**Background**

Wafer fabs and test houses keep 200 mm wafers in open 25-slot cassettes. Before a lot moves on, someone must know which wafer stands in which slot. Reading the laser marks by hand is slow and puts fingers near the wafers. We need a table-top reader that takes one cassette, reads every mark and reports slot and ID to a host. It does not sort.

**Goals**

- Read a full cassette within 150 s.
- Find empty, doubled and crossed slots before any wafer is touched.
- Refuse a cassette set the wrong way round.
- Let the operator enter a lot and see results at the machine.
- Touch wafers only at the edge, never with metal, and drain their charge slowly while they are read.
- Push a stuck wafer with no more than 5 N.
- Drop no wafer on a stop or power failure.

**Constraints**

- 40 machines a year. This is a premium instrument: wafer safety comes before price.
- Bench space 600 mm deep and 360 mm wide, with the mains lead plugged in and the keyboard put away. Cassette seat at most 250 mm above the bench. Mass at most 15 kg.
- A hand leaning on the keyboard with 100 N must not tip it.
- Cassette to SEMI E1: 203 mm long, 161.5 mm across the feet, slots at 6.35 mm, first slot 25.4 mm from the H-bar end, wafers' lowest point 10 mm above the seat, 20 N full.
- Wafers to SEMI M1: 200 x 0.725 mm, 53 g, 90° notch 1 mm deep. The mark is one line up to 22 mm long on the polished front, centred 30 mm along the rim from the notch, 3 to 4.5 mm inside the rim.
- Clean room with falling air, 18 to 28 °C, wiped with isopropanol.
- 100 to 240 V by an IEC C14 inlet; nine-pin RS-232 port.
- We build small series of fab equipment. We have machining, sheet work, printing, wiring and test in house, and suppliers for moulding, casting, extrusion, grinding, coating, circuit boards and catalogue motion parts.

The designer's answer:

**What the brief comes down to**

A batch is 25 x 53 g = 1.33 kg, or 13 N. The notches stand at random, so the marks must first be brought to one place. Each mark then faces a neighbour only 6.35 - 0.725 = 5.6 mm away. In 150 s, a wafer gets 6 s for everything.

**1. The wafers stay over their cassette**

An arm could carry each wafer to a separate aligner. Beside the cassette, two 200 mm wafers already need 400 mm, against 360 mm allowed. Behind it there is length, but an arm would then work above open wafers. I work from below, through the cassette's open bottom. The 184 mm wide bay is open above and below, so clean air falls through, and no drive stands over a wafer.

**2. All notches are found at once**

Aligning singly in 6 s would need a rim speed of 628 / 6 = 105 mm/s and leave no time to read. So an aligner lifts the whole batch 2 to 3 mm and turns it together.

- A 3 mm rod at 120 rpm drives the rims at 19 mm/s, one turn in 33 s.
- In a 90° notch 1 mm deep, the rod enters 1.5 - √(1.5² - 1) = 0.38 mm. An acetal rest catches the wafer after 0.25 mm, so it stops just clear of the rod. A 5 mm rod would enter only 2.5 - √(2.5² - 1) = 0.21 mm and never let the wafer reach the rest.
- The rod is thin for its 161 mm between bearings. Six teeth of the acetal bed carry it between the wafer tracks, 25.4 mm apart. Rod seat and rest are cut in one set-up, because they alone set the drop.

**3. The rod must leave the notches**

To bring the marks to the camera, the batch has to turn again. Rod, bed and side idler ride on one aluminium saddle. Half a turn of a cam shaft with 0.6 mm throw sinks it 1.2 mm. The wafers then lie on a 30 mm silicone roller and a 10 mm PEEK idler. The roller turns them to a light beam that passes only if every notch stands in it, then back to the reading place.

The cam lifts about 14 N: 14 x 0.6 = 8.4 N·mm, against 30 rated. The front 1.7 mm neck carries the larger share, about 7.5 N, 4.8 mm from the middle of its bearing: 36 N·mm / 0.48 mm³ = 75 MPa, easy for 17-4PH steel.

The aligner rises 60 mm on a 5 x 1 screw, which locks itself. Its drive gives 35 N, leaving 22 N above the batch for its own weight and friction.

**4. The neighbour is lifted out of the view**

Looking up the 5.6 mm gap, the steepest view of a character 4.5 mm inside the rim is atan(5.6 / 4.5) = 51° to the face, with no room for lamps. Instead, a blade lifts the neighbour 22 mm and its ledge lifts the read wafer 4.65 mm. Two mirrors in the blade show the mark at 71° to a camera below.

Between the wafers on either side there are 3 x 6.35 - 0.725 = 18.3 mm. Blade and ledge take 13.0 mm, leaving 1.7 mm in front and 3.6 mm behind. Four red lamps give a dark field. A white backlight, seen by way of the polished face, gives a bright one.

**5. A crank that is gentle where it meets a wafer**

A crank of 18 mm radius swings 110° and drives the blade 45 mm through a PEEK bell crank. It is slow at both ends. The blade meets the neighbour at mid-stroke, where it moves 32 mm per radian: 0.15 N·m peak / 0.032 m = 4.7 N at stall. Higher up, the same torque would push with up to 0.15 / 0.0107 = 14 N. The controller therefore lowers the motor's current with the crank's leverage, to a third at the top: 0.05 / 0.0107 = 4.7 N. Blade and wafers need only 2 x 0.0107 = 0.02 N·m there. The ledge slides on two pins over a spring that gives from 1.4 to 3.4 N.

The motor's brake holds 0.06 x 5 = 0.3 N·m at the crank. Blade and two wafers, under 2 N, need about 0.06 N·m.

**6. One screw turn for each slot**

The carriage runs on two 12 mm shafts with three open ball bushings. The screw's lead is 6.35 mm, so a full motor step is 6.35 / 200 = 0.03 mm. Travel is 177 mm: 152.4 mm for the slots, the rest to park under the hood and stay clear of the stops. On its first sweep, a sensor focused on the wafers' lowest edges maps the slots.

**7. A plastic frame**

Two polypropylene side blocks, 50 mm thick and pocketed to a 10 mm floor, are joined by acetal foot bars and a bridge. Each holds about 1.36 dm³, or 2.5 kg the pair. In aluminium the same pair weighs 7.3 kg and takes the machine from about 11 kg to about 16 kg, over the limit.

Polypropylene creeps and grows, so large washers and dowels hold the index bracket. Over 10 K the slots may shift 152 x 0.00015 x 10 = 0.23 mm. The blade's groove, 1.35 mm deep at 45°, takes that in.

**8. Seat, keyboard and mains**

- The seat is 203.5 x 162 mm between shoulders that slope at 30° to the vertical. A key stands 28 mm above it, in the open H-bar end. A reversed cassette lands on the key with its end wall, and the seat sensor should stay dark.
- The keyboard drawer slides out 85 mm. The side plates' toes reach to within 0.2 mm of the bench.
- A flame-retardant polycarbonate box shuts in the mains terminals. The stop button drops the motors' relay.
- Two slotted covers keep hands off the index drive in front of the cassette and beside it. Without them, a 54 mm gap between hood and bridge would let in a hand, and a 22 mm one between the cassette's foot and the rail on the index screw's side would let in fingers. The bay cover, 8 mm thick, lies on the side blocks. An apron on the rail, 4 mm thick, ends about 2 mm from the foot. Their 4 mm slots pass the falling air but no finger.

**Making 40 a year**

No mould pays back, so nearly every made piece is cut from stock.

- Blocks, carriage, cabinet, bars and drawer: milled from plate, mostly from two faces, with inside corners that suit the cutters.
- Side plates, bay cover, drawer cover and shield: routed from sheet. Hood: cut flat and bent hot.
- Cheeks, lever and nut block: milled PEEK. Blade and ledge: milled dissipative PEEK, with the wafer grooves polished.
- Saddle, arms, slide and index bracket: milled aluminium, anodised except for the slide.
- Shafts, cores, posts and rollers: turned; guide shafts, end rod, beam, crank shaft and cam shaft are also ground.
- Flags and clamp plate: laser-cut stainless sheet.
- Bought: motors with their screws, rails, bushings, bearings, belt, pulleys, mirrors, camera, sensors, roller tubes, computer, 24 V 50 W supply, display and keyboard.

**Assembly**

1. Fit duct, posts, shafts and ribbon to the first side block.
2. Build the carriage with crank, camera and lamps; slide it on.
3. Add index motor and bracket, then blade and foot bars.
4. Build the aligner around the saddle. Press on the front cheek while a pin backs the idler and an anvil the roller; then fit the roller's motor. Hang the aligner on the second block.
5. Join the sides; add drawer, bridge and cassette rails.
6. Add cabinet, wiring, hood, bay cover and side plates.
7. Teach slots 1 and 25 with a master cassette; focus and test.

**Check against the brief**

- 150 s: to be tested. Estimate: 6 s mapping + 25 x 1 s for the trial lifts named below + 50 s aligning + 25 x 2.4 s reading = 141 s.
- Slot faults found first: mapping precedes all lifting; detection to be tested.
- Reversed cassette: key and sensor provided; to be tested with real cassettes.
- Lot entry and results: met, by keyboard and display.
- Edge contact without metal: met; silicone, PEEK and acetal only.
- Charge: blade and ledge drain through a megohm while a wafer is read; resistance to be tested. Roller and idlers insulate, so a wafer lying on them alone does not drain.
- 5 N on a stuck wafer: 4.7 N by calculation where the blade picks up the neighbour and, with the current lowered, from there to the top, a thin margin: to be tested. At the ledge the spring gives by 3.4 N, but friction on its pins adds to that: to be tested. **Missed** at the aligner: its drive peaks at 45 N, so up to 45 - 13 = 32 N, less its own weight and friction, could bear on one jammed wafer, and more in a part-filled cassette. Before the aligner may rise, the controller therefore has the blade lift each wafer singly by 3 mm at mid-stroke, and the ledge the one in slot 1, which the blade cannot reach; a wafer that stays put ends the run. Whether every stuck wafer is noticed has to be tested, above all in slot 1: there the spring gives without stalling the crank, so only the camera can tell. The model's run doesn't have these trial lifts yet. Nor do they limit the aligner's push: before release, its drive must be made to stop or yield within 5 N above the load it carries.
- No dropped wafer: met by brake and self-locking screw. The brake, on whenever its driver is off, holds 0.3 N·m against 0.06. The screw's thread rises 1 / (π x 4.5) = 0.07, below the friction of PEEK on steel, 0.1 or more.
- Depth: met, 539 of 600 mm. Width: met, about 325 of 360 mm with the lead. Seat height: met, 198 of 250 mm.
- 15 kg: about 11 kg estimated; to be weighed.
- 100 N on the keyboard: met for tipping. 100 N x 87 mm = 8.7 N·m; 11 kg needs its centre only 81 mm behind the toes, and the cabinet's weight lies far behind that. Drawer strength to be tested.
- Cassette, wafer and mark sizes: met by the seat, 203.5 x 162 mm for 203 x 161.5 mm, and a 32 mm camera field for a 22 mm mark; reading to be tested.
- Falling air: the bay is open; flow through the covers' slots to be tested. 18 to 28 °C: to be tested. Wiping: met for polypropylene, acetal and PEEK, which isopropanol doesn't attack; the keyboard's ABS resists it less and has to be tested, or another keyboard chosen.
- Mains and RS-232: met by the C14 inlet, the 100 to 240 V supply and the nine-pin port.

Still open, and to be settled before release: only the controller and its sensors keep aligner and carriage apart; a wired interlock has to be added. There is no door, and the index drive can push 60 N; it is to run only with a cassette on the seat, and needs the guards named below. A 10 mm slot between drawer and hood lets fingertips reach the parked carriage, 19 mm in; the hood's edge must come lower. The spare mains lead hangs over the seat's rear end and must be taken out before loading; it needs a place clear of the seat and inside the bench space.

**Missed**: behind the cassette, a 24 mm gap is still open to fingers, because the aligner's motors rise in it. A guard that leaves room for them and for the spare mains lead has to be worked out. The model that follows doesn't have it, and this holds up its release.

**Missed**: a cassette is open at top and bottom, so an empty or part-filled one lets a hand through from above, down to the blade and the index drive. A guard over the cassette that still passes the falling air has to be worked out. The model doesn't have that either, and it holds up the release as well.

design.py (build123d, millimetres) builds the pieces and their assembly, and ends with product, the parts list, where each made piece names the folder of its shop programs. Its other words: bodies: what moves as one, the first standing still; joins: how the copies of a body hold; joints: a tree, each at 0 in the pose drawn; after: joints that move first; holds_by: the pair that keeps a setting, or hand, or load; stops: copies that meet at the end of a range; loops: pins that close a linkage; couples: gears, screws, belts and cables; followers: pushed along until they touch; springs: their two ends; order: each copy with the way it comes from, and how far; show: about six seconds of the product at work; along: threaded on before the wire is fixed; in_place: wound, tied or threaded where it sits; carries: the load of its use; yearly: how many are made in a year; spec: the ratings, loads, sizes and flows of such a product; aside: pushed off its place meanwhile; drives: what moves each axis; tools: tool points with their payload; unit: two parts of one bought reducer or screw; harnesses: wires and cables with their ends, holds and runs, cut to length. Part 1 of 7:

FILE: design.py
"""x runs from the keyboard to the cabinet and z across the width. In use it stands on the two foot bars, and +y is up."""
import math
from typing import NamedTuple

from build123d import *


class Room(NamedTuple):
    """From where to where a piece reaches in the machine. Its lowest corner is the piece's own origin."""
    x: tuple
    y: tuple
    z: tuple

    @property
    def at(self):
        return Pos(min(self.x), min(self.y), min(self.z))


class Bearing(NamedTuple):
    number: int
    bore: float
    d: float
    wide: float


def about(middle, size):
    return (middle - size / 2, middle + size / 2)


def mid(span):
    return (span[0] + span[1]) / 2


def length(span):
    return abs(span[1] - span[0])


def grown(span, by):
    return (span[0] - by, span[1] + by)


def polar(centre, radius, degrees):
    return (centre[0] + radius * math.cos(math.radians(degrees)), centre[1] + radius * math.sin(math.radians(degrees)))


def heading(a, b):
    return math.degrees(math.atan2(b[1] - a[1], b[0] - a[0]))


def lower(z):
    return z


def upper(z):
    """The same height, or heights, on the other side of the machine."""
    return tuple(WIDTH - v for v in z) if isinstance(z, tuple) else WIDTH - z


TIGHT = EASY = 0.03  # under- and oversize reamers, for the seats of bought parts
RUNNING_PLAY, UNIT_PLAY, GLUE_PLAY, PRESS = 0.08, 0.06, 0.06, 0.06  # between made pieces, inside a bought unit, in a glued seat, and pressed into plastic
SMALL_BEARING, ROLLER_BEARING, CRANK_BEARING = Bearing(683, 3, 7, 3), Bearing(684, 4, 9, 4), Bearing(686, 6, 13, 5)  # ISO 15
BEARING_SHOULDER, BEARING_RELIEF = 0.75, 1  # a seat's floor touches the outer ring only
PX, NX, PY, NY, PZ, NZ = (1, 0, 0), (-1, 0, 0), (0, 1, 0), (0, -1, 0), (0, 0, 1), (0, 0, -1)
SIDES = (lower, upper)
INWARD = {lower: PZ, upper: NZ}
OUTWARD = {lower: NZ, upper: PZ}

# ---------------------------------------------------------------- wafers and cassette (SEMI M1 and E1, 200 mm)
WAFER_D, SLOTS, SLOT_PITCH, FIRST_SLOT, CASSETTE_LENGTH = 200, 25, 6.35, 25.4, 203
WAFER_1_X = 394.9  # the H-bar end lies at the rear, so that the wafers' marked fronts face the mirrors
WAFER_25_X = WAFER_1_X - (SLOTS - 1) * SLOT_PITCH
WAFER_Z = 169
SEAT_Y, SHOULDER_Y, WAFER_EDGE_Y = 195, 205, 205
READ_NOTCH_Z = 170  # with the notch here, the mark beside it stands on the camera's line
SEAT_PLAY = 0.5
SEAT_X = about(WAFER_1_X + FIRST_SLOT - CASSETTE_LENGTH / 2, CASSETTE_LENGTH + SEAT_PLAY)
SEAT_Z = about(WAFER_Z, 161.5 + SEAT_PLAY)  # over the cassette's feet
SEAT_R, LEAD_IN, LEAD_IN_ANGLE = 2.2, 6, 30  # every shoulder slopes down into the seat

# ---------------------------------------------------------------- frame
WIDTH = 290
MID_Z = WIDTH / 2
PLATE_T = 3
BLOCK = Room((44, 432), (0, 190), (PLATE_T, 53))
UPPER_BLOCK = BLOCK._replace(z=upper(BLOCK.z))
BAY = (BLOCK.z[1], upper(BLOCK.z[1]))
TOP_Y = BLOCK.y[1]
HEEL_X, NOSE_Y = 140, 38  # the nose reaches forward over the drawer
BROW_Y, BROW_R, BROW_ANGLE = 133, 10, 45
BROW_X = BLOCK.x[0] + TOP_Y - BROW_Y
REBATE = Room((93, 247), (-10, 64), (0, 27.5))
GROOVE = Room((97, 202), (49, 56), (REBATE.z[1], 33.5))
FLOOR_Z = 43  # cable pockets under the side plates
REAR_POCKET = Room((257, 422), (9, 178), (0, FLOOR_Z))
FRONT_POCKET, FRONT_POCKET_BEVEL = Room((64, 245), (72, REAR_POCKET.y[1]), REAR_POCKET.z), 42
POCKET_R = 8.5
POCKET_LINK_Y, POCKET_LINK_R = (100, 130), 4
HOOD_WIRE_HOLE, JACK_WIRE_HOLE, WIRE_HOLE_D = (99, 126), (354, 91), 14
SEAT_WIRE_HOLE, SEAT_WIRE_HOLE_D = (287.5, 168), 11
LEAD_HOLE_D = 6  # under a sensor
KEY_HOLE_D, LONG_KEY_HOLE_D = 4.5, 6.5  # a key reaches the parked carriage's screws through the lower block
RIBBON_SLOT = Room((210, 238), (103, 112), (FLOOR_Z, BAY[0]))

SIDE_PLATE = Room((-2.5, BLOCK.x[1]), (0, TOP_Y + 4), (0, PLATE_T))
UPPER_PLATE = SIDE_PLATE._replace(z=upper(SIDE_PLATE.z))
PLATE_ARCH = ((12, 0), (75, 8), (138, 0))
PLATE_TOE_Y, PLATE_KNEE_Y = 30, 62
PLATE_FOOT = (10, -2.8)  # the toes reach down to the bench, and take a hand that leans on the open drawer
END_ROD, END_ROD_D = (4, 5.9), 12
SPACERS, SPACER_D = [(149, 6), (235, 6), (230, 44)], 10

FRONT_BAR = Room((156, 179.5), (-3, 28), BAY)
FRONT_FLANGE = Room((147, FRONT_BAR.x[0] + 4), (8, FRONT_BAR.y[1]), BAY)
FRONT_ARCH_Y = 13
REAR_BAR = Room((391, 425), (-3, 45), BAY)
REAR_PAD_Z = about(MID_Z, 172)
REAR_ARCH_Y = 35
ARCH_Z, ARCH_RIM_Z, ARCH_R = 91, 75, 12
FOOT_HOLES_X, FOOT_HOLES_Z, FOOT_HOLE_D, FOOT_HOLE_DEPTH = (166.5, 408.5), about(MID_Z, 115), 8.5, 11
BAR_LUG = Room((412, 444), (41, 58), (58, 90))
DOWEL_D, DOWEL_L = 4, 16  # ISO 2338, half in each piece
FRONT_DOWEL, REAR_DOWEL = (164, 4.5), (398, 25)

BRIDGE = Room((166.5, 226.5), (185, SHOULDER_Y), about(MID_Z, 242))
BRIDGE_WAIST_X = (178.5, 223.5)
BRIDGE_BIB_Z = (110, 199.5)
BRIDGE_TONGUE = Room((BRIDGE_WAIST_X[1], BRIDGE.x[1]), (SEAT_Y - 2, SEAT_Y), (104, 126))  # thin, so that the backlight shines past it at the last slot
BRIDGE_NOTCH = Room((209, BRIDGE.x[1]), BRIDGE.y, (BRIDGE_TONGUE.z[1], 155))  # the camera looks through it at the last three slots
BRIDGE_SLITS = [Room((219.5, 222), BRIDGE.y, z) for z in ((106, 122), (159, 178))]
LOWER_RAIL = Room((BRIDGE_WAIST_X[1] + 0.5, 425), (TOP_Y, SHOULDER_Y), (BRIDGE.z[0], 66))
RAIL_PAD_X, RAIL_PAD_Z, RAIL_CLIP_X = 378, 75.5, 398
RAIL_SCREWS_Z = 32
GUIDE_PIN, GUIDE_PIN_D, GUIDE_PIN_SHANK = (389.5, 198), 10, (6, 10)
AIR_SLOT_W = 4  # lets the falling air into the bay, but no finger
RAIL_APRON = Room((LOWER_RAIL.x[0] + 0.5, GUIDE_PIN[0] - GUIDE_PIN_D / 2 - 0.5), (TOP_Y, TOP_Y + 4), (LOWER_RAIL.z[1] - 4, SEAT_Z[0] - 2))  # closes the gap beside the cassette's foot
APRON_SLOTS, APRON_SLOT_L = [(232 + 10 * k, 75.5) for k in range(15)], 15
UPPER_RAIL = Room((LOWER_RAIL.x[0], SEAT_X[1] + 6), LOWER_RAIL.y, (229, BRIDGE.z[1]))
RAIL_SHELF = Room((240, 306), (TOP_Y, SEAT_Y), (221, UPPER_RAIL.z[0] + 4))
SENSOR_HOLDER = Room((240, 273), (160, TOP_Y), (RAIL_SHELF.z[0], BAY[1]))
BARREL_D, BARREL_L = 5, 15  # of the cassette sensor and the mapper
SEAT_SENSOR, SEAT_SENSOR_Y, SEAT_LEAD_D = (mid(SENSOR_HOLDER.x), 233), (SEAT_Y - 1 - BARREL_L, SEAT_Y - 1), 3
SEAT_LEAD_WAY = Room((253.5, SENSOR_HOLDER.x[1] + 5), (164, 179.5), (224, BAY[1]))  # in the holder's back
LEAD_COVER = Room(about(SEAT_WIRE_HOLE[0], 27), about(SEAT_WIRE_HOLE[1], 17), (235, BAY[1]))
LEAD_COVER_SLOT, LEAD_COVER_SCREWS = (6, 3.6), 19
TIE_MOUNT, TIE_MOUNT_H, TIE_MOUNT_BASE, TIE_MOUNT_BOSS = 28, 6, 1.5, 12
DRAWER_MOUNT_AT = Location((88, 96, BAY[1]), (0, 180, 0))
LOWER_MOUNTS_AT = [Location((x, y, FLOOR_Z), (0, 180, 0)) for x, y in ((195, 135), (290, 150), (384, 162))]
UPPER_MOUNTS_AT = [Pos(x, y, upper(FLOOR_Z)) for x, y in ((165, 118), (290, 118), (385, 143), (402, 66), (345, 160))]

HOOD_T, HOOD_LIP_X = 4, 112
HOOD = Room((BLOCK.x[0] - HOOD_T, HOOD_LIP_X), (NOSE_Y, TOP_Y + HOOD_T), (PLATE_T, upper(PLATE_T)))
BAY_COVER = Room((HOOD_LIP_X + 0.5, BRIDGE_WAIST_X[0] - 0.5), (TOP_Y, TOP_Y + 8), BRIDGE.z)  # thick enough for a hand to lean on
BAY_SLOTS, BAY_SLOT_L = [(121 + 9 * k, MID_Z + z) for k in range(5) for z in (-60, 0, 60)], 50
FACIA_MID = polar((mid((BLOCK.x[0], BROW_X)), mid((BROW_Y, TOP_Y))), HOOD_T, BROW_ANGLE + 90)
FACIA = Plane((*FACIA_MID, MID_Z), x_dir=PZ, z_dir=(*polar((0, 0), 1, BROW_ANGLE + 90), 0))  # the hood's sloping face
DISPLAY, DISPLAY_WINDOW, BEZEL = (105.5, 67.2, 9), (97, 56), (126, 74, 11)
DISPLAY_PORT, DISPLAY_PORT_R = (30, 14), 4  # for its plug
STOP_BUTTON_U, STOP_BUTTON_D, STOP_BUTTON_HOLE = 78, 16, 16.2  # IEC 60947-5-1
HOOD_MOUNT_AT = FACIA.location * Location((40, -18, -HOOD_T), (180, 0, 0))

# ---------------------------------------------------------------- keyboard drawer
DRAWER = Room((0, 136.7), (12, 28), about(MID_Z, 283))  # the lip behind the cover is 1.5 thick, so that it stands up to the cutter
DRAWER_TRAVEL = 85
DRAWER_RIM_X, DRAWER_RIM_Y, DRAWER_GAP_Z = 129, 36, (54, 166)
DRAWER_GRIP = Room((8, 24), (DRAWER.y[1] - 7, DRAWER.y[1]), about(MID_Z, 100))
EAR = Room((DRAWER.x[1], REBATE.x[1]), (17, DRAWER.y[1]), (DRAWER.z[0], 27))
DRAWER_COVER = Room((38, 135), (DRAWER.y[0], 14), about(MID_Z, 279))
KEYBOARD = Room((49, 126), (DRAWER_COVER.y[1], 25), about(MID_Z, 260))
KEYBOARD_NOTCH = Room((KEYBOARD.x[1] - 5, DRAWER.x[1]), (KEYBOARD.y[1] - 1, DRAWER_RIM_Y), about(228, 10))  # for its lead
KEY_PITCH, KEY, KEY_ROWS, KEY_COLUMNS, KEY_TOP_Y = 18, 15.5, 4, 14, 29
SHOE = Room((REBATE.x[0] + DRAWER_TRAVEL, 206), (EAR.y[1], 57), EAR.z)
UPPER_SHOE = SHOE._replace(z=upper(SHOE.z))
SHOE_TONGUE = Room((186, 198), (GROOVE.y[0] + 0.1, GROOVE.y[1] - 0.1), (SHOE.z[1], GROOVE.z[1] - 0.2))
DETENT, DETENT_DIMPLE_D = (mid(SHOE.x), mid(GROOVE.y)), 2.3  # a ball plunger in the lower shoe's tongue runs on the groove's floor, and holds the drawer shut and open
PLUNGER_D, PLUNGER_L, PLUNGER_BALL_D, PLUNGER_STROKE = 4, 12, 2.5, 0.8
PLUNGER_AT = Pos(*DETENT, SHOE_TONGUE.z[1])

# ---------------------------------------------------------------- index axis
INDEX_PARK, INDEX_HOME = -84, -83.5  # under the hood, and where the flag cuts the index sensor's beam
INDEX_START, INDEX_END = -85, 92  # the stops; the rear one lies 4 beyond the first slot
SHAFT_D, SHAFT_X, SHAFTS_Y, SHAFT_Z = 12, (120, 386), (42.5, 155), 73
POSTS_X, SHAFT_FLAT, SHAFT_FLAT_L = (150, 365), 0.5, 8
POST_TOP_Z = SHAFT_Z - SHAFT_D / 2 + SHAFT_FLAT
POST_STEPS = [(13, 1.2), (7.5, 9.3), (6, 4)]
POST_SPIGOT_D, POST_SPIGOT_L = 8, 2.5
SCREW_AXIS, SCREW_D, SCREW_LEAD, SCREW_TIP_X = (150, 100), 7.94, SLOT_PITCH, 182  # one turn a slot
SCREW_WAY_D = 10
BRACKET = Room((399, 410), (132, SEAT_Y), (BAY[0], 150))
BRACKET_SHOULDER_Y = 170
BRACKET_FOOT_Y = mid((BRACKET.y[0], BRACKET_SHOULDER_Y))
BRACKET_DOWELS, BRACKET_DOWEL_L = [(mid(BRACKET.x), y) for y in about(BRACKET_FOOT_Y, 30)], 24  # tight in the block, and proud of its pocket's floor to be pulled
POST_WASHER, BRACKET_WASHER = (9, 3.2, 0.8), (12, 4.3, 1)  # ISO 7093: polypropylene creeps under a bare head
# The key stands in the open H-bar end, higher than the raised aligner. A cassette that is turned round lands on it with its end wall
CASSETTE_KEY = Room((BRACKET.x[1], 419), (172, SEAT_Y + 28), (116, 130))
BUFFER = Room((392.5, BRACKET.x[0]), (146, 180), (62, 89))  # the carriage's rear stop
PILOT_D, PILOT_H = 22, 2  # NEMA 11 and NEMA 14
INDEX_MOTOR, INDEX_MOTOR_HOLES = (35, 31), 26  # NEMA 14
DUCT = Room((150, 412), (64, 126), (BAY[0], 80))
DUCT_ROOM = Room((163, 388), (67, 112), (BAY[0], 78))
DUCT_WINDOW_X = (215, 362)
DUCT_HATCH = Room((205, 262), (82, 108), (DUCT_ROOM.z[1], DUCT.z[1]))  # the ribbon is creased and clamped through it
RIBBON_T, RIBBON_Z = 0.95, 69.5  # twelve ways, on edge
CLAMP, CLAMP_SCREW, CLAMP_SQUEEZE = Room(about(0, 7), (0, 3.9), (-16.3, 11)), -12.5, 0.15  # about the ribbon's middle
COAX_D, COAX_OFF, COAX_GROOVE_W = 1.4, 9, 1.6  # the video's coax rolls beside the ribbon
FIXED_CLAMP, MOVING_CLAMP = (246, 108), (251, 59.5)
CLAMPS_AT = [Location((*FIXED_CLAMP, RIBBON_Z), (0, 0, 180)), Location((*MOVING_CLAMP, RIBBON_Z), (0, 180, 0))]
ANCHOR, ANCHOR_FOOT_Z = Room(about(MOVING_CLAMP[0], length(CLAMP.x)), (55, 69), (58.5, 94)), 88  # holds the ribbon's clamp on the carriage
GUARD = Room((404, 410), (66, 108), (DUCT.z[1], 159.5))
GUARD_FOOT = Room((389.5, GUARD.x[1]), GUARD.y, (GUARD.z[0], 85))
SENSOR, SENSOR_HOLES, SENSOR_LEAD = (13.5, 16, 14), [(3.5, 4), (10, 4)], (6.75, 11)  # looks along +y; the lead leaves by its foot
# The index sensor is a slotted light barrier, which finds the edge of the carriage's flag within 0.05
GATE_FOOT, GATE, GATE_SLOT, GATE_HOLES = Room(about(0, 7), about(0, 26), (0, 2)), (13, 15.5), (5, 9), 19

# ---------------------------------------------------------------- carriage
CARRIAGE = Room((143, 272.5), (30, 180), (94, 108))
DECK_Z = CARRIAGE.z[1]
CARRIAGE_BEVEL = 38
BOSS_Z, BOSSES_W, BOSSES_X, POST_SLOT = 60.5, (25, 28), (213, 203), 9
RETAINER_T = 5
BUSHING_D, BUSHING_L, BUSHING_GAP = 21, 30, 8  # open ball bushing LM12
BUSHING_END_X = CARRIAGE.x[1] - RETAINER_T
BUSHINGS, BUSHING_SEATS_D = (1, 2), (BUSHING_D, BUSHING_D - PRESS)  # the far pair guides the carriage, and is pressed in
BUSHING_HOLE, BUSHING_KEY_Z = (4.1, 2), 90  # a screw, seated by its head, stands free in each one's locating hole, and keeps its gap over the posts
STOP_POST_D, STOP_POST_H, WASHER = 13, 53, (9, 4.3, 0.8)
STOP_POST = (CARRIAGE.x[0] + INDEX_START - STOP_POST_D / 2, 110)
NUT_BLOCK = Room((CARRIAGE.x[1], 304.5), (114, CARRIAGE.y[1]), (83, DECK_Z))
NUT_BLOCK_VENT = (299.5, 101)
NUT_BLOCK_REBATE = Room((BUFFER.x[0] - INDEX_END, NUT_BLOCK.x[1]), (SCREW_AXIS[0], NUT_BLOCK.y[1]), (NUT_BLOCK.z[0], BUFFER.z[1] + 1))  # takes the buffer
NUT_DOWELS, NUT_DOWEL_L = [(y, 103.5) for y in (120, 170)], 10
INSERT = (4, 3, 6)  # brass threads for the nut block and the mains inlet
INDEX_NUT = Room((277, 291), about(SCREW_AXIS[0], 18), about(SCREW_AXIS[1], 12))
BOARD_T = 1.6
CARRIAGE_BOARD, CARRIAGE_BOARD_HOLES_Y = Room((222.5, 254.5), (69.5, 136), (92 - BOARD_T, 92)), (88, 130)
FOLD_RELIEF = Room((224, 245), (57, 70), (CARRIAGE.z[0], 96))  # the ribbon is folded back over its plug here
DECK_WIRE_HOLE, LAMP_WIRE_HOLE, LAMP_WIRE_HOLE_D = (194, 166), (264, 171), 3.5
LAMP_TIE, CAMERA_TIE, TIE_HOLES, TIE_HOLE_D = (232, 174), (150, 108), 6, 3  # a cable tie passes through two holes

CRANK, CRANK_D, CRANK_Z = (194, 63), 62, (112, 122)
CRANK_LOBE, CRANK_LOBE_D, CRANK_LOBE_BLEND = polar(CRANK, 27.5, -40), 10, 3.5
CRANK_R, CRANK_SWING, CRANK_SHAFT_D, PIN_D, PIN_L = 18, 110, 6, 3, 12
PIVOT, PIVOT_D, PIVOT_THREAD, PIVOT_THREAD_L = (196, 130), 5, 4, 8
PIVOT_INSERT_D = PIVOT_THREAD + 1  # the screw's shoulder bears on brass
CRANK_PIN = polar(CRANK, CRANK_R, heading(CRANK, PIVOT) + CRANK_SWING / 2)
CRANK_OVERRUN, STOP_PIN = 2, polar(CRANK, -CRANK_R, heading(CRANK, CRANK_PIN))  # a second pin runs in a groove of the carriage, and keeps the first in its fork
STOP_GROOVE_W = PIN_D + 2 * CRANK_R * math.radians(CRANK_OVERRUN)
BLADE_PIN = (280, 122)
LEVER_Z, LEVER_HUB_R, LEVER_BOSS_D, LEVER_SLOT_W = (108.5, 111.5), 10, 12, PIN_D + 0.05
LEVER_LONG, LEVER_LONG_SLOT, LEVER_SHORT, LEVER_SHORT_SLOT = 95, (83.5, 92), 62.5, 48.5
LEVER_W, LEVER_ROOT_W, LEVER_TAPER_L, LEVER_FORK_W = 8, 11, 70, 12.5
LEVER_AT = Pos(*PIVOT, LEVER_Z[0])
LIFT_MOTOR_AXIS, LIFT_MOTOR, LIFT_MOTOR_HOLES, LIFT_SHAFT_D = (168, 129), (28, 28), 23, 5  # NEMA 11
LIFT_BRAKE = (26, 14)  # on the motor's back; a spring applies it when its coil is dead
BELT_PITCH, BELT_Z, BELT_T, BELT_CORD, PULLEY_TEETH = 2, (85.5, 91.5), 0.75, 0.25, (16, 80)
PULLEY_D = [teeth * BELT_PITCH / math.pi - 2 * BELT_CORD for teeth in PULLEY_TEETH]
PULLEY_Z, PULLEY_ROOM_D = 84, 58.5
BELT_WAY, BELT_TEETH = heading(LIFT_MOTOR_AXIS, CRANK), 122
BELT_TAKE_UP = 1.5  # the motor slides in slots to tighten the belt
CLAMP_PLATE, CLAMP_PLATE_HOLE, CLAMP_PLATE_Z, CLAMP_PLATE_T = 29, 16, 100.5, 1.52  # spreads the pull of the motor's screws over the deck
CLAMP_PLATE_ROOM = Room(about(LIFT_MOTOR_AXIS[0], CLAMP_PLATE + 3), (113, SCREW_AXIS[0]), (CARRIAGE.z[0], CLAMP_PLATE_Z + CLAMP_PLATE_T))
TOOTH_R, TOOTH_H, TOOTH_GAP_R = 0.55, 0.75, 0.65  # 2GT profile
BLADE_SENSOR_AT = Pos(257.5, 100, DECK_Z)

BLADE_STROKE = 45
BLADE_X = 301
BLADE = Room(about(BLADE_X, 8.5), (127, 183.5), (114, 184))
BLADE_CHIN = (152.5, 149)  # passes over the lowered aligner
BLADE_FOOT = Room((276, BLADE.x[1]), (115, 131), (BLADE.z[0], 120.5))
FLAG_T, FLAG_R = 0.91, 1  # bright sheet, 3 before its sensor
BLADE_FLAG = Room((258, BLADE_FOOT.x[0]), (119, BLADE_FOOT.y[1]), (112.3, 121.3))
INDEX_FLAG_Y = SHAFTS_Y[1] + BOSSES_W[1] / 2
INDEX_FLAG, INDEX_FLAG_KNEE = Room((194, 220), (INDEX_FLAG_Y, INDEX_FLAG_Y + FLAG_T), (62, 86.5)), (BOSSES_X[1], 79.5)  # on the far boss
INDEX_SENSOR_AT = Pos(INDEX_FLAG.x[0] + INDEX_HOME, mid(INDEX_FLAG.y), BAY[0])
BLADE_RAIL_X, BLADE_RAIL_Y, BLADE_RAIL_HOLES = 298, (114.5, 179.5), [127.5 + 15 * k for k in range(4)]
BLADE_RAIL, BLADE_RUNNER, BLADE_RUNNER_HOLES = (5, 3.6), (12, 16, 6), [(x, 0) for x in about(0, 8)]
DRAIN_TAG = Room(about(BLADE_RAIL_X, 4.5), (BLADE_RAIL_HOLES[-1] - 2.5, 183), (DECK_Z - 0.3, DECK_Z))  # takes the wafers' charge off the rail
# The ledge's tall back slides on two pins in a window of the blade. A spring holds it up against the screw that sets its height, and gives more than the ledge lifts if a wafer jams
LEDGE_BACK_X, LEDGE_TOE_Y = about(BLADE_X, 6), 166
LEDGE = Room((LEDGE_BACK_X[0], BLADE.x[1] + 4.5), (160, 175), about(WAFER_Z + 1, 18))
LEDGE_GIVE = 5
LEDGE_WINDOW = Room(BLADE.x, (LEDGE.y[0] - LEDGE_GIVE, LEDGE.y[1] + 1), about(mid(LEDGE.z), length(LEDGE.z) + 1))
LEDGE_SPRING = (BLADE_X, mid(LEDGE.z))
LEDGE_PINS, LEDGE_PIN_L, LEDGE_BORE_D = [(LEDGE_SPRING[0], z) for z in about(LEDGE_SPRING[1], 11)], 26, 3.1
SPRING_D, SPRING_WIRE, SPRING_COILS, SPRING_FREE, SPRING_FITTED, SPRING_POCKET_D = 4, 0.4, 12, 15.5, 12, 4.3  # 1.4 N fitted, 3.4 N at the end
WAFER_GROOVE = 1.35  # deep, in blade and ledge
SIGHT_Z, MIRROR_T = 140.5, 1
MIRROR_SEAT_R, MIRROR_SEAT_DEPTH, MIRROR_PLAY, WINDOW_R = 2.9, 13.5, (0.4, 4), 1.3  # the play is along and across
LOWER_MIRROR, LOWER_MIRROR_ANGLE, LOWER_MIRROR_AT = (15, 26), 67.5, Pos(BLADE_X, 205 - BLADE_STROKE, SIGHT_Z)
# The mark stands 30 beside the wafer's middle, where the rim slopes. The upper mirror slopes with it, and shows a band along the rim, at 71 degrees to the wafer's face.
# The polished face throws the line of sight back into the same mirror, and that sends it down past the lower one, onto the backlight: the bright field
RIM_SLOPE = 18
UPPER_MIRROR, UPPER_MIRROR_ANGLE, UPPER_MIRROR_AT = (10, 33), 41.5, Location((BLADE_X + 0.2, 218.1 - BLADE_STROKE, 138.6), (RIM_SLOPE, 0, 0))
CAMERA_WINDOW = Room((BLADE.x[0], 299.2), (145, 163), about(SIGHT_Z, LOWER_MIRROR[1] + MIRROR_PLAY[1]))  # the light's way into the blade
LIGHT_WAY = Room(about(0, 10), (-10.2, -2.4), (-(UPPER_MIRROR[1] + MIRROR_PLAY[1]) / 2, 2))  # and from mirror to mirror, about the upper one
BACKLIGHT_WAY = Room((BLADE.x[0], 301.5), (CAMERA_WINDOW.y[0], 174), (BLADE.z[0] - 2, 128))  # and from the backlight to the upper mirror

# The camera arm has its own axes: u along the line of sight from the arm's nose, v across it.
CAMERA_ANGLE = 45
CAMERA_AT = Location((236, 140, 0), (0, 0, CAMERA_ANGLE))
ARM = Room((-118, 0), (-20, 18), (122.5, 153))
ARM_LEAD_U, ARM_LEAD_D = -104, 11  # for the camera's plug
COAX_HOLE, COAX_HOLE_D = (-114, 4), 10  # the video plug passes up through the deck and the arm's floor
ARM_COVER_Z, ARM_COVER_Y, ARM_NOSE_Z = 160.5, 126, 150.8
ARM_CAP = Room((-133, ARM.x[0]), ARM.y, (DECK_Z, ARM_COVER_Z))
ARM_POST, ARM_POST_D = (-33, -14), 12
CAMERA = Room((-90, -40), about(0, 22), about(SIGHT_Z, 22))
LENS_D, LENS_HEAD_D, LENS_HEAD_U = 16, 20, (0.5, 20)
LAMP_BLOCK = Room((261, 293.5), (146, 180.5), (112, 151))
LAMP_WEDGE_X, LAMP_WALL_Z, LAMP_SILL_Z, LAMP_RELIEF_Z = 281, 128, 132.5, BLADE_FLAG.z[1] + 1
LAMP_FOOT = Room((254, CARRIAGE.x[1]), (168.5, LAMP_BLOCK.y[1]), (DECK_Z, 117))
LAMP_SKIRT_Y, LAMP_R = BLADE_FOOT.y[1] + BLADE_STROKE + 1, 2.2
LAMP_SLOPE_V = -8.5  # the wedge's face, under the line of sight
LAMP_BOARD = Room((48, 48 + BOARD_T), (-15.5, 4.5), about(SIGHT_Z, 20.6))  # a fork across the line of sight, with two lamps of the dark field on each prong
LAMP_GAP = Room(LAMP_BOARD.x, (-3.5, 10), about(SIGHT_Z, 12.6))  # the camera looks through it
LAMP_WIRES = (-6.2, 136)  # v and z
BACKLIGHT = Room((274.5, 294.5), (LAMP_BLOCK.y[1], 183), (84.5, LAMP_SILL_Z))  # lit but for the margin that its screws stand in
# The mapper is focused on the wafers' lowest edge. One sweep of the carriage finds the empty, doubled and crossed slots before anything is lifted
MAPPER, MAPPER_ANGLE, MAPPER_LEAD = (291, 179), 55, (LAMP_WIRE_HOLE[0], 179)
MAPPER_AT = Location((*MAPPER, 0), (0, 0, MAPPER_ANGLE))  # its own x runs along the beam from the lens
MAPPER_RANGE = (WAFER_EDGE_Y - MAPPER[1]) / math.sin(math.radians(MAPPER_ANGLE))
MAPPER_HOLDER = Room((LAMP_BLOCK.x[0], 295), (BLADE_CHIN[0], 182), (LAMP_BLOCK.z[1], 155))
MAPPER_TOWER = Room((-13, -1), about(0, 10), (MAPPER_HOLDER.z[1], WAFER_Z + 8.5))

# ---------------------------------------------------------------- notch aligner
ALIGNER_TRAVEL = 60  # lifts the batch 2; the side idler's arms then stand 26 above the seat, the front one behind the cassette's end wall, the rear one in its open H-bar end
ROLLER, ROLLER_D, ROLLER_X = (133, 182), 30, (240.7, 396.7)
ROLLER_CORE_D, ROLLER_HUB_D, AXLE_D, AXLE_L = 26, 14.5, 5, 15
ROLLER_NOSE_X, ROLLER_NOSE_D, ROLLER_COLLAR = 235.8, 12, (29, 0.4)  # the tube is pushed on up to the collar
# Rod and side idler ride on one saddle. Sunk, they stand 0.5 and 0.8 clear, and leave the batch cradled on idler and roller alone.
# Raised, they carry it, nine tenths on the rod, and the wafers spin 0.5 clear of the roller and clear of the cassette
ROD_Z, CRADLE_Z = 165, WAFER_Z - 0.4
ROD_D, ROD_PROUD, ROD_X, ROD_FLAT = 3, 0.65, (235.4, 411), 1  # the batch's weight takes 0.07 of play out of the cam
CRADLE_Y = ROLLER[0] + math.sqrt(((WAFER_D + ROLLER_D) / 2) ** 2 - (ROLLER[1] - CRADLE_Z) ** 2)  # middle of a cradled wafer


def under_wafer(d, z, proud=0):
    """Where a roller of this size touches a cradled wafer."""
    return (round(CRADLE_Y - math.sqrt(((WAFER_D + d) / 2 - proud) ** 2 - (z - CRADLE_Z) ** 2), 2), z)


NOTCH_ROD = under_wafer(ROD_D, ROD_Z, ROD_PROUD)
IDLER_D, IDLER_Z, IDLER_X = 10, 156.5, (240, 398)
IDLER_CORE_D, IDLER_NECK_D, IDLER_SHOULDER = 7.94, 7, (4.2, 0.8)
IDLER = under_wafer(IDLER_D, IDLER_Z)
IDLER_FLOAT = 0.4  # between an idler's rear shoulder and its bearing
ANVIL_HOLE_D = SMALL_BEARING.d - 2 * BEARING_SHOULDER  # in the rear cheek: a pin backs the idler's core while the front bearing is pressed on
SIDE_IDLER_D, SIDE_CORE_D, SIDE_IDLER_X = 6, 5, (240.5, 398)
SIDE_IDLER = under_wafer(SIDE_IDLER_D, 216, 0.2)
FRONT_CHEEK = Room((228, 235), (116, 150.5), (151.5, 220))
REAR_CHEEK = FRONT_CHEEK._replace(x=(416, 421))
CHEEK_HEEL = (127, 161.2)  # clears the camera arm
CHEEK_BEVEL = (147, 209.5)  # clears the side idler's arms
CHEEK_TIE = (119, 176.5)
CHEEK_BOSS, CHEEK_STEP_Z = FRONT_CHEEK._replace(x=(FRONT_CHEEK.x[0], 239.5)), (206, 199.6)  # it is thicker above a slanted step
BEAM, BEAM_SEAT_D, BEAM_X = (125, 212), 11, (230, 419)
BEAM_D = BEAM_SEAT_D - 0.06  # ground
CHEEK_PIN, CHEEK_PIN_L = (mid(CHEEK_BOSS.x), BEAM[1]), 20  # the batch hangs beside the beam, and twists the cheek on it
STAY, STAY_D, STAY_SEAT_D = (143, 205), 7.94, 8.1  # bar as drawn
TIE_BLOCK = Room((407, REAR_CHEEK.x[0]), (118, 148), (201, 227))
SADDLE = Room(grown((FRONT_CHEEK.x[1], REAR_CHEEK.x[0]), -0.3), (126, 137.5), (161.2, 166.6))
SADDLE_HEEL = Room((398.5, SADDLE.x[1]), SADDLE.y, (FRONT_CHEEK.z[0], 172))
# The bed's teeth bear the rod between the wafers' tracks. A wafer whose notch drops over the rod lands on the rest beside them, which brakes it and keeps it off the rod.
# The rod's seat and the rest are cut in one set-up, and alone set the drop
REST_Z, REST_DROP = (161.9, 163.4), 0.25
ROD_BED = Room((240.5, 397), (SADDLE.y[1], under_wafer(0, REST_Z[1], ROD_PROUD - REST_DROP)[0]), (REST_Z[0], SADDLE.z[1]))
BED_TEETH_X, BED_TOOTH_W, BED_TOOTH_Y, BED_BACK = [WAFER_25_X + SLOT_PITCH * (2.5 + 4 * k) for k in range(6)], 2.4, 145.5, 2.5
SADDLE_HEADS = [Room((x, x + SMALL_BEARING.wide + BEARING_RELIEF), (SADDLE.y[1], 151), about(ROD_Z, 9)) for x in (SADDLE.x[0], SADDLE_HEEL.x[0])]
SADDLE_FIT, SADDLE_CHIN_Y = 0.01, 141  # of its bearings; the front head clears the roller's nose
CAM, CAM_D, CAM_X = (122, ROD_Z), 2.95, (229, 420)
# The rod spins each wafer until its notch drops over the rod. Half a turn of the cam shaft then sinks the saddle, so that the roller can turn the batch.
# The saddle slides in slots of the cheeks, on the legs of idler arm and motor plate. The shaft's eccentric necks run in its forks, and stop on their floors a little past each dead centre
CAM_BORE_D, CAM_NECK_D, CAM_THROW, CAM_SWING, CAM_TONGUE = 3, 1.7, 0.6, 180, (1.2, 2.5, 3)
CAM_NECK = (CAM[0] + CAM_THROW, CAM[1])
FORK_L, FORK_END_PLAY = 3, 0.2
FORKS = [Room((x, x + FORK_L), (119.9, SADDLE.y[0]), (163, 168)) for x in (SADDLE.x[0], SADDLE.x[1] - FORK_L)]
FORK_SLOT = Room(SADDLE.x, about(CAM_NECK[0], CAM_NECK_D + RUNNING_PLAY), (FORKS[0].z[0], CAM[1] + CAM_NECK_D / 2 + RUNNING_PLAY / 2))
REAR_TENON = Room((SADDLE.x[1], 418.8), (129, SADDLE.y[1]), about(ROD_Z, 6.6))
LEG_SLOT_Y, LEG_SLOT_R = 126, 1.5
MOTOR_PLATE = Room((REAR_TENON.x[1], 421.3), (REAR_TENON.y[0], 153.5), REAR_TENON.z)
# Both arms reach over the notch beam to the side idler. Each lies against the saddle's side with a rib or a step; the front one dips under the blade's way
FRONT_LEG = Room((230.7, 234.7), (REAR_TENON.y[0], FRONT_CHEEK.y[1]), (162.4, 169.5))
FRONT_LEG_RIB = Room((SADDLE.x[0], 236.8), (FRONT_LEG.y[0], SADDLE_CHIN_Y - 0.5), (SADDLE.z[1], FRONT_LEG.z[1]))
REAR_LEG = Room((417.3, MOTOR_PLATE.x[1]), MOTOR_PLATE.y, (REAR_TENON.z[1], 171.5))
DIP_Y, DIP_CLEAR, RISER_Z, REACH_Y, REACH_R = 145, 0.5, (185.8, 190.3), 156.2, 2.1
IDLER_LUG = [about(middle, 10.5) for middle in SIDE_IDLER]
GEAR_MOTOR, GEAR_MOTOR_BOX, GEAR_MOTOR_PILOT, GEAR_MOTOR_HOLES = (10, 12, 21), 9, (4, 0.7), 9  # of rod and cam shaft
GEAR_MOTOR_SHAFT_D, GEAR_MOTOR_SHAFT_L, GEAR_MOTOR_FLAT_L = 3, 10, 8  # of rod and roller
GEAR_MOTOR_BUSH, ROUND_MOTOR_BUSH, STEPPER_BACK = 6, 12, 3  # how far a motor's shaft is drawn into its case
COUPLING_D, COUPLING_X = 7, about(ROD_X[1], 9)
SLEEVE_D, SLEEVE_SPIGOT_D, SLEEVE_X = 19, 16, ROLLER_X[1] + 0.5
ROLLER_MOTOR_D, ROLLER_MOTOR_X = 13, (404, 438)  # so far back that the hub's set screw stands wholly on the shaft's flat
SLEEVE_MOUTH = (ROLLER_HUB_D + 1, ROLLER_MOTOR_X[0] - SLEEVE_X)  # takes the roller's hub, whose set screw is reached through a hole
HOUSING = Room((306.5, 383), (78, 114), (202.5, BAY[1]))
HOUSING_ROOM = Room((309.5, 335), (89, HOUSING.y[1] + 5), (BAY[1], 217))
JACK, JACK_MOTOR_D, JACK_MOTOR_Y, JACK_MOTOR_HOLES = (354, 223), 25, (81, 109), 19
JACK_SCREW_D, JACK_LEAD, JACK_TIP_Y, JACK_NUT_D, JACK_NUT_Y = 5, 1, 187, 8, (114, 125)
JACK_FLANGE, JACK_FLANGE_HOLES = (18, 4), 13
SLIDE = Room((310.5, 368), (HOUSING.y[1], 148), (203.5, 227))
SLIDE_WEB = Room((323.5, 332), (SLIDE.y[0] + 3, SLIDE.y[1]), (198.5, SLIDE.z[1]))
SLIDE_FOOT = Room((SLIDE.x[0], 333), (98, 130), (222, SLIDE.z[1]))
SLIDE_BOSS = Room((342, SLIDE.x[1]), (SLIDE.y[0], TOP_Y - ALIGNER_TRAVEL), (SLIDE.z[1], 234))
SLIDE_CLAMP_Y = BEAM[0] + 9
LIFT_RAIL_X, LIFT_RAIL_Y, LIFT_RAIL_HOLES, LIFT_RUNNER_Y = 322, (92, 187), [99.5 + 20 * k for k in range(5)], 108.5
LIFT_RAIL, LIFT_RUNNER, LIFT_RUNNER_HOLES = (9, 6.5), (20, 29, 10), [(x, y) for x in about(0, 15) for y in about(0, 10)]
SHIELD = Room((SLIDE_WEB.x[0], TIE_BLOCK.x[1] - 0.5), (SLIDE.y[1], SLIDE.y[1] + 2), (193, 219))
SHIELD_TAB_X, SHIELD_EDGE_Z = 400, 199  # under the batch its edge stands back, 1.8 from the rims
# A light beam runs along the batch, half a notch's depth inside its edge: it passes only if every notch stands in it
NOTCH_DEPTH, NOTCH_BEAM_Z = 1, 195.2
NOTCH_BEAM = under_wafer(0, NOTCH_BEAM_Z, NOTCH_DEPTH / 2)
EYE, EYE_HOLES = Room((0, 3), (-11, 3), about(0, 8)), (-4, -8.5)  # emitter or receiver, about its lens
EYES_AT = [Pos(cheek.x[1], *NOTCH_BEAM) for cheek in (FRONT_CHEEK, REAR_CHEEK)]
EYE_LEAD, EYE_LEAD_HOLE_D = (136, BEAM[1]), 3  # the emitter's lead runs along the beam
LEAD_BUSH, LEAD_BUSH_SEAT_D = (5, EYE_LEAD_HOLE_D, 9), 5.1  # keeps the lead off the edges of tie block and slide
ALIGNER_FLAG = Room((TIE_BLOCK.x[0], 424.5), (TIE_BLOCK.y[0] - FLAG_T, TIE_BLOCK.y[0]), (220.5, 236))
ALIGNER_SENSOR_AT = Location((ALIGNER_FLAG.x[1], 98, BAY[1]), (0, 180, 0))

# ---------------------------------------------------------------- cabinet
CABINET_PLATE = Room((BAR_LUG.x[1], 456), (0, 226), (0, WIDTH))
CABINET_FRAME = CABINET_PLATE._replace(x=(CABINET_PLATE.x[1], 497))
CABINET_COVER = CABINET_PLATE._replace(x=(CABINET_FRAME.x[1], 529))
CABINET_GAP = CABINET_PLATE.x[0] - BLOCK.x[1]
STEP_X, RECESS_Y, SOLE_Y, RIB_Z = 471.5, 19.5, 4.5, (166, 177)
CABINET_WALL, CABINET_FLOOR, CABINET_BACK, CABINET_BOSS, CABINET_R = 6, 5, 4, 15, 5
CABINET_SCREWS = [(14.5, 172.5), (14.5, 279.5), (145, 280), (145, 10)]
CORNER_SCREW = (31, 10)
LID_RIDGE_X, LID_EAVE_Y, LID_DROP, LID_GAP = 465, 181, 8.5, 3
LID_SLOPE = (CABINET_PLATE.y[1] - LID_EAVE_Y) / (CABINET_COVER.x[1] - LID_RIDGE_X)
LID = Room((CABINET_FRAME.x[0], CABINET_COVER.x[1]), (LID_EAVE_Y - LID_DROP, CABINET_PLATE.y[1]), (0, WIDTH))
LID_AT = Plane((LID.x[1], LID.y[0], 0), x_dir=(-1, LID_SLOPE, 0), z_dir=PZ).location  # its own x runs up the underside from the eave, y into the cabinet
LID_LUG = Room((42, 78), (0, 13), (CABINET_WALL, 16))
LID_DRIP = 0.7  # taken off the eave's sharp edge
LID_PAD = Room((LID_DRIP, 4), (0, LID_GAP / math.hypot(1, LID_SLOPE)), about(11, 5))  # the eave rests on the cover
SOLE_VENTS_X, SOLE_VENT_W, SOLE_VENTS_Z = (457.5, 483.5), 3.8, [182.3 + 9.5 * k for k in range(10)]
RECESS_VENTS_X, RECESS_VENT_W, RECESS_VENTS_Z = (473, 490.5), 4.5, [156 - 9.4 * k for k in range(11)]
DRAIN = (489, 24.5)
LOUVRE_L, LOUVRE_W, LOUVRE_DEPTH, LOUVRE_ANGLE = 43.5, 4, 9, 45
LOUVRES_Y, LOUVRES_Z = [153.5 - 11.25 * k for k in range(5)], [98.3 + 49.7 * k for k in range(3)]
COVER_MOUNTS = [(64.5, z) for z in (171, 62)]
COVER_MOUNTS_AT = [Location((CABINET_COVER.x[1], *centre), (0, 90, 0)) for centre in COVER_MOUNTS]
MOUNT_PAD_D, MOUNT_PAD_T = 8, 7  # inside the cover
PLATE_MOUNTS_AT = [Location((CABINET_PLATE.x[0], y, z), (0, -90, 0)) for y, z in ((138, 134), (209, 120))]
INSIDE_MOUNTS_AT = [Location((CABINET_PLATE.x[1], y, z), (0, 90, 0)) for y, z in ((175, 52), (143, 231))]
MOTOR_WIRE_SLOT = Room(CABINET_PLATE.x, (172, 186), (104, 128))
# The mains lead passes the aligner in a groove of the plate's top edge, and is tied to the groove's front wall
CORD_GROOVE, CORD_TIES_Z, CORD_TIE_HOLE_D = Room((447, 454.4), (217, CABINET_PLATE.y[1]), CABINET_PLATE.z), (255, 165, 75), 4.5
TIE_BAR = Room((484.5, 493), (SOLE_Y + CABINET_FLOOR, 20.5), (180, 274.8))
CABINET_SPACER, CABINET_SPACER_D = (170, 28), 14
CONDUIT, CONDUIT_D = (143, 29.5), 28
SMALL_CONDUIT, SMALL_CONDUIT_D = (36, 278), 10
CONDUIT_STEP, CONDUIT_SPIGOT, CONDUIT_WALL = 2, 6, 2.5
SERIAL, SERIAL_SCREWS, JACK_POST_D = (9.5, 45.5), 25, 3  # nine-pin D-sub, IEC 60807-3
SERIAL_ROOM = Room((CABINET_FRAME.x[0], STEP_X - 6), (3, 32), about(SERIAL[1], 38))
ADAPTER_AT = Location((485.2, SERIAL[0], SERIAL[1] + 1), (0, -20, 0))  # the adapter's hood stands at a slant on its plug
ADAPTER, ADAPTER_EARS, ADAPTER_SCREWS, ADAPTER_GRIPS = (41, 16, 21), (8, 31), about(0, SERIAL_SCREWS + 0.6), (32, 35, 38)
STANDOFF_H = 8
CONTROLLER_X = CABINET_COVER.x[1] - CABINET_BACK - STANDOFF_H
CONTROLLER = Room((CONTROLLER_X - BOARD_T, CONTROLLER_X), (32, 160), (17, 273))
CONTROLLER_HOLES = [(y, z) for y in (39, 152.5) for z in (29, 263)]
CONTROLLER_POSTS, CONTROLLER_POST_D = [(y, mid(LOUVRES_Z[:2])) for y in about(mid(CONTROLLER.y), 104)], 6
SUPPLY = Room((CABINET_PLATE.x[1], 486), (60, 159), (128, 210))
TERMINALS_ROOM = (5, 14)  # over the supply's base, and into its end
TERMINAL_PITCH, MAINS_TERMINALS_Z, OUTPUT_TERMINALS_Z = 9.5, SUPPLY.z[1] - 20, SUPPLY.z[0] + 18
COMPUTER = Room((CABINET_PLATE.x[1], 484), (56, 156), (48, 120))
INLET, INLET_FACE_Z = Room(about(mid(CABINET_FRAME.x), 27.5), about(78, 47), (258, WIDTH)), WIDTH + 2.5  # IEC 60320 C14
MAINS_PLUG, MAINS_PLUG_H, MAINS_PLUG_TAIL = (mid(INLET.x), INLET.y[1] - 11, INLET_FACE_Z), 19, (44, 11)  # angled C13
# A flame-retardant box shuts in all that is live, from the inlet's tabs to the supply's mains terminals
MAINS_WALL, MAINS_BOSS, MAINS_PLAY = 3, 8, 0.3
MAINS_BOX = Room((SUPPLY.x[0], 490.5), (26, INLET.y[1] + MAINS_PLAY + MAINS_WALL), (167.5, 264))
MAINS_BOX_KNEE = (SUPPLY.y[0] + TERMINALS_ROOM[1] - MAINS_PLAY, SUPPLY.z[1] + MAINS_PLAY)

MAINS_LID = MAINS_BOX._replace(x=(MAINS_BOX.x[1], MAINS_BOX.x[1] + MAINS_WALL))
MAINS_LID_RIB = Room((SUPPLY.x[1] - 1, MAINS_LID.x[0]), (MAINS_BOX_KNEE[0] - MAINS_WALL, MAINS_BOX_KNEE[0]), (MAINS_BOX.z[0] + MAINS_WALL + MAINS_PLAY, SUPPLY.z[1]))

# ---------------------------------------------------------------- screws
PITCH = {1.6: 0.35, 2: 0.4, 2.5: 0.45, 3: 0.5, 4: 0.7, 5: 0.8}
CLEAR = {1.6: 1.8, 2: 2.4, 2.5: 2.9, 3: 3.4, 4: 4.5, 5: 5.5}
CAP_HEAD = {1.6: 3, 2: 3.8, 2.5: 4.5, 3: 5.5, 4: 7, 5: 8.5}
CAP_KEY = {1.6: 1.5, 2: 1.5, 2.5: 2, 3: 2.5, 4: 3, 5: 4}
FLAT_HEAD = {2: 3.8, 2.5: 4.7, 3: 5.6, 4: 7.5}  # DIN 963
HEAD_PLAY = 0.5  # in a counterbore
ALL_SCREWS = []


class Screws:
    """Like screws that point one way. A seat is where a head bears, or the top of a flat head or set screw; the thread begins grip below it."""

    def __init__(self, kind, d, long, way, grip, seats):
        self.kind, self.d, self.long, self.way, self.grip = kind, d, long, tuple(way), grip
        self.name = f"{kind} screw M{d}x{long}"
        self.places = [Plane(tuple(seat), z_dir=-Vector(way)).location for seat in seats]
        before = sum(len(s.places) for s in ALL_SCREWS if s.name == self.name)
        self.copies = [f"{self.name}-{before + k + 1}" for k in range(len(seats))]
        ALL_SCREWS.append(self)


def into(kind, d, long, way, grip, mouths):
    """Screws that are placed by the mouths of their threads."""
    return Screws(kind, d, long, way, grip, [Vector(mouth) - Vector(way) * grip for mouth in mouths])


def onto(d, long, way, tips):
    """Set screws, placed by where their tips bear."""
    return Screws("Set", d, long, way, 0, [Vector(tip) - Vector(way) * long for tip in tips])


def on(place, *points):
    """Points that are given in a piece's own axes, as they lie in the machine."""
    return [tuple((place * Pos(*p)).position) for p in points]


def square(centre, size):
    return [(a, b) for a in about(centre[0], size) for b in about(centre[1], size)]


def both_sides(kind, d, long, ways, grip, z, points):
    return {side: Screws(kind, d, long, ways[side], grip, [(x, y, side(z)) for x, y in points]) for side in SIDES}


def lid_underside(x):
    return LID.y[0] + LID_SLOPE * (LID.x[1] - x)


def mount_screws(*places, long=8):
    # Adhesive does not last on polypropylene, so each tie mount takes a screw through its middle hole
    return Screws("Nylon", 3, long, -Plane(places[0]).z_dir, TIE_MOUNT_BASE, [on(place, (0, 0, TIE_MOUNT_BASE))[0] for place in places])


def sensor_lead(place):
    return on(place, SENSOR_LEAD)[0]


def sensor_screws(place):
    return Screws("Cap", 2, 20, -Plane(place).z_dir, SENSOR[2], on(place, *[(*p, SENSOR[2]) for p in SENSOR_HOLES]))


FLOOR_T = BAY[0] - FLOOR_Z
S_FRONT_BAR = both_sides("Cap", 5, 20, INWARD, FLOOR_T, FLOOR_Z, [(156, 19), (171, 15)])
S_REAR_BAR = both_sides("Cap", 5, 20, INWARD, FLOOR_T, FLOOR_Z, [(408, 16), (408, 34)])
S_SPACER_IN = both_sides("Nylon", 4, 35, OUTWARD, BAY[0] - REBATE.z[1], BAY[0], SPACERS)
S_SPACER_OUT = both_sides("Nylon", 4, 12, INWARD, PLATE_T, 0, SPACERS)
S_PLATE = both_sides("Nylon", 4, 12, INWARD, PLATE_T, 0, [(54, 48), (54, 128), (120, 184), (251, 184), (427, 184), (427, 95), (426, 5.5), (253, 5.5)])
S_END_ROD = both_sides("Flat", 4, 12, INWARD, PLATE_T, 0, [END_ROD])
S_BRIDGE = into("Cap", 4, 16, NY, 8, [(x, TOP_Y, side(RAIL_SCREWS_Z)) for side in SIDES for x in (188, 212)])
S_BAY_COVER = into("Nylon", 4, 16, NY, length(BAY_COVER.y), [(x, TOP_Y, side(RAIL_SCREWS_Z)) for side in SIDES for x in (122, 168)])
S_RAIL = {side: into("Cap", 4, 16, NY, 8, [(x, TOP_Y, side(RAIL_SCREWS_Z)) for x in (240, 410)]) for side in SIDES}
S_HOLDER = Screws("Nylon", 3, 12, NY, SEAT_Y - TOP_Y, [(x, SEAT_Y, mid(SENSOR_HOLDER.z)) for x in about(mid(SENSOR_HOLDER.x), 22)])
S_LEAD_COVER = Screws("Nylon", 3, 8, PZ, length(LEAD_COVER.z), [(x, mid(LEAD_COVER.y), LEAD_COVER.z[0]) for x in about(mid(LEAD_COVER.x), LEAD_COVER_SCREWS)])
S_DRAWER_MOUNT, S_LOWER_MOUNTS, S_UPPER_MOUNTS = mount_screws(DRAWER_MOUNT_AT), mount_screws(*LOWER_MOUNTS_AT), mount_screws(*UPPER_MOUNTS_AT)
S_HOOD_MOUNT = mount_screws(HOOD_MOUNT_AT, long=5)
S_HOOD_FRONT = Screws("Nylon", 4, 12, PX, HOOD_T, [(HOOD.x[0], 56, side(mid(BLOCK.z))) for side in SIDES])
S_HOOD_TOP = Screws("Nylon", 4, 12, -FACIA.z_dir, HOOD_T, [(*FACIA_MID, side(mid(BLOCK.z))) for side in SIDES])
S_BEZEL = Screws("Cap", 3, 10, FACIA.z_dir, HOOD_T, on(FACIA.location, *[(u, v, -HOOD_T) for u in about(0, 116) for v in about(0, 50)]))
S_DRAWER_COVER = Screws("Flat", 3, 8, PY, length(DRAWER_COVER.y), [(x, DRAWER.y[0], MID_Z + z) for x in (43.5, 131.5) for z in (-136.3, -70.7, 0, 70.7, 136.3)])
S_SHOE = {side: Screws("Flat", 4, 20, PY, length(EAR.y), [(199, EAR.y[0], side(7.5)), (185.5, EAR.y[0], side(22.5))]) for side in SIDES}

S_POST = into("Cap", 3, 30, PZ, POST_TOP_Z - FLOOR_Z + POST_WASHER[2], [(x, y, POST_TOP_Z) for y in SHAFTS_Y for x in POSTS_X])
S_STOP_POST = Screws("Cap", 4, 20, PZ, FLOOR_T + WASHER[2], [(*STOP_POST, FLOOR_Z - WASHER[2])])
S_DUCT = Screws("Cap", 4, 20, PZ, FLOOR_T, [(x, y, FLOOR_Z) for x in (DUCT.x[0] + 6, DUCT.x[1] - 6) for y in (78, 116)])
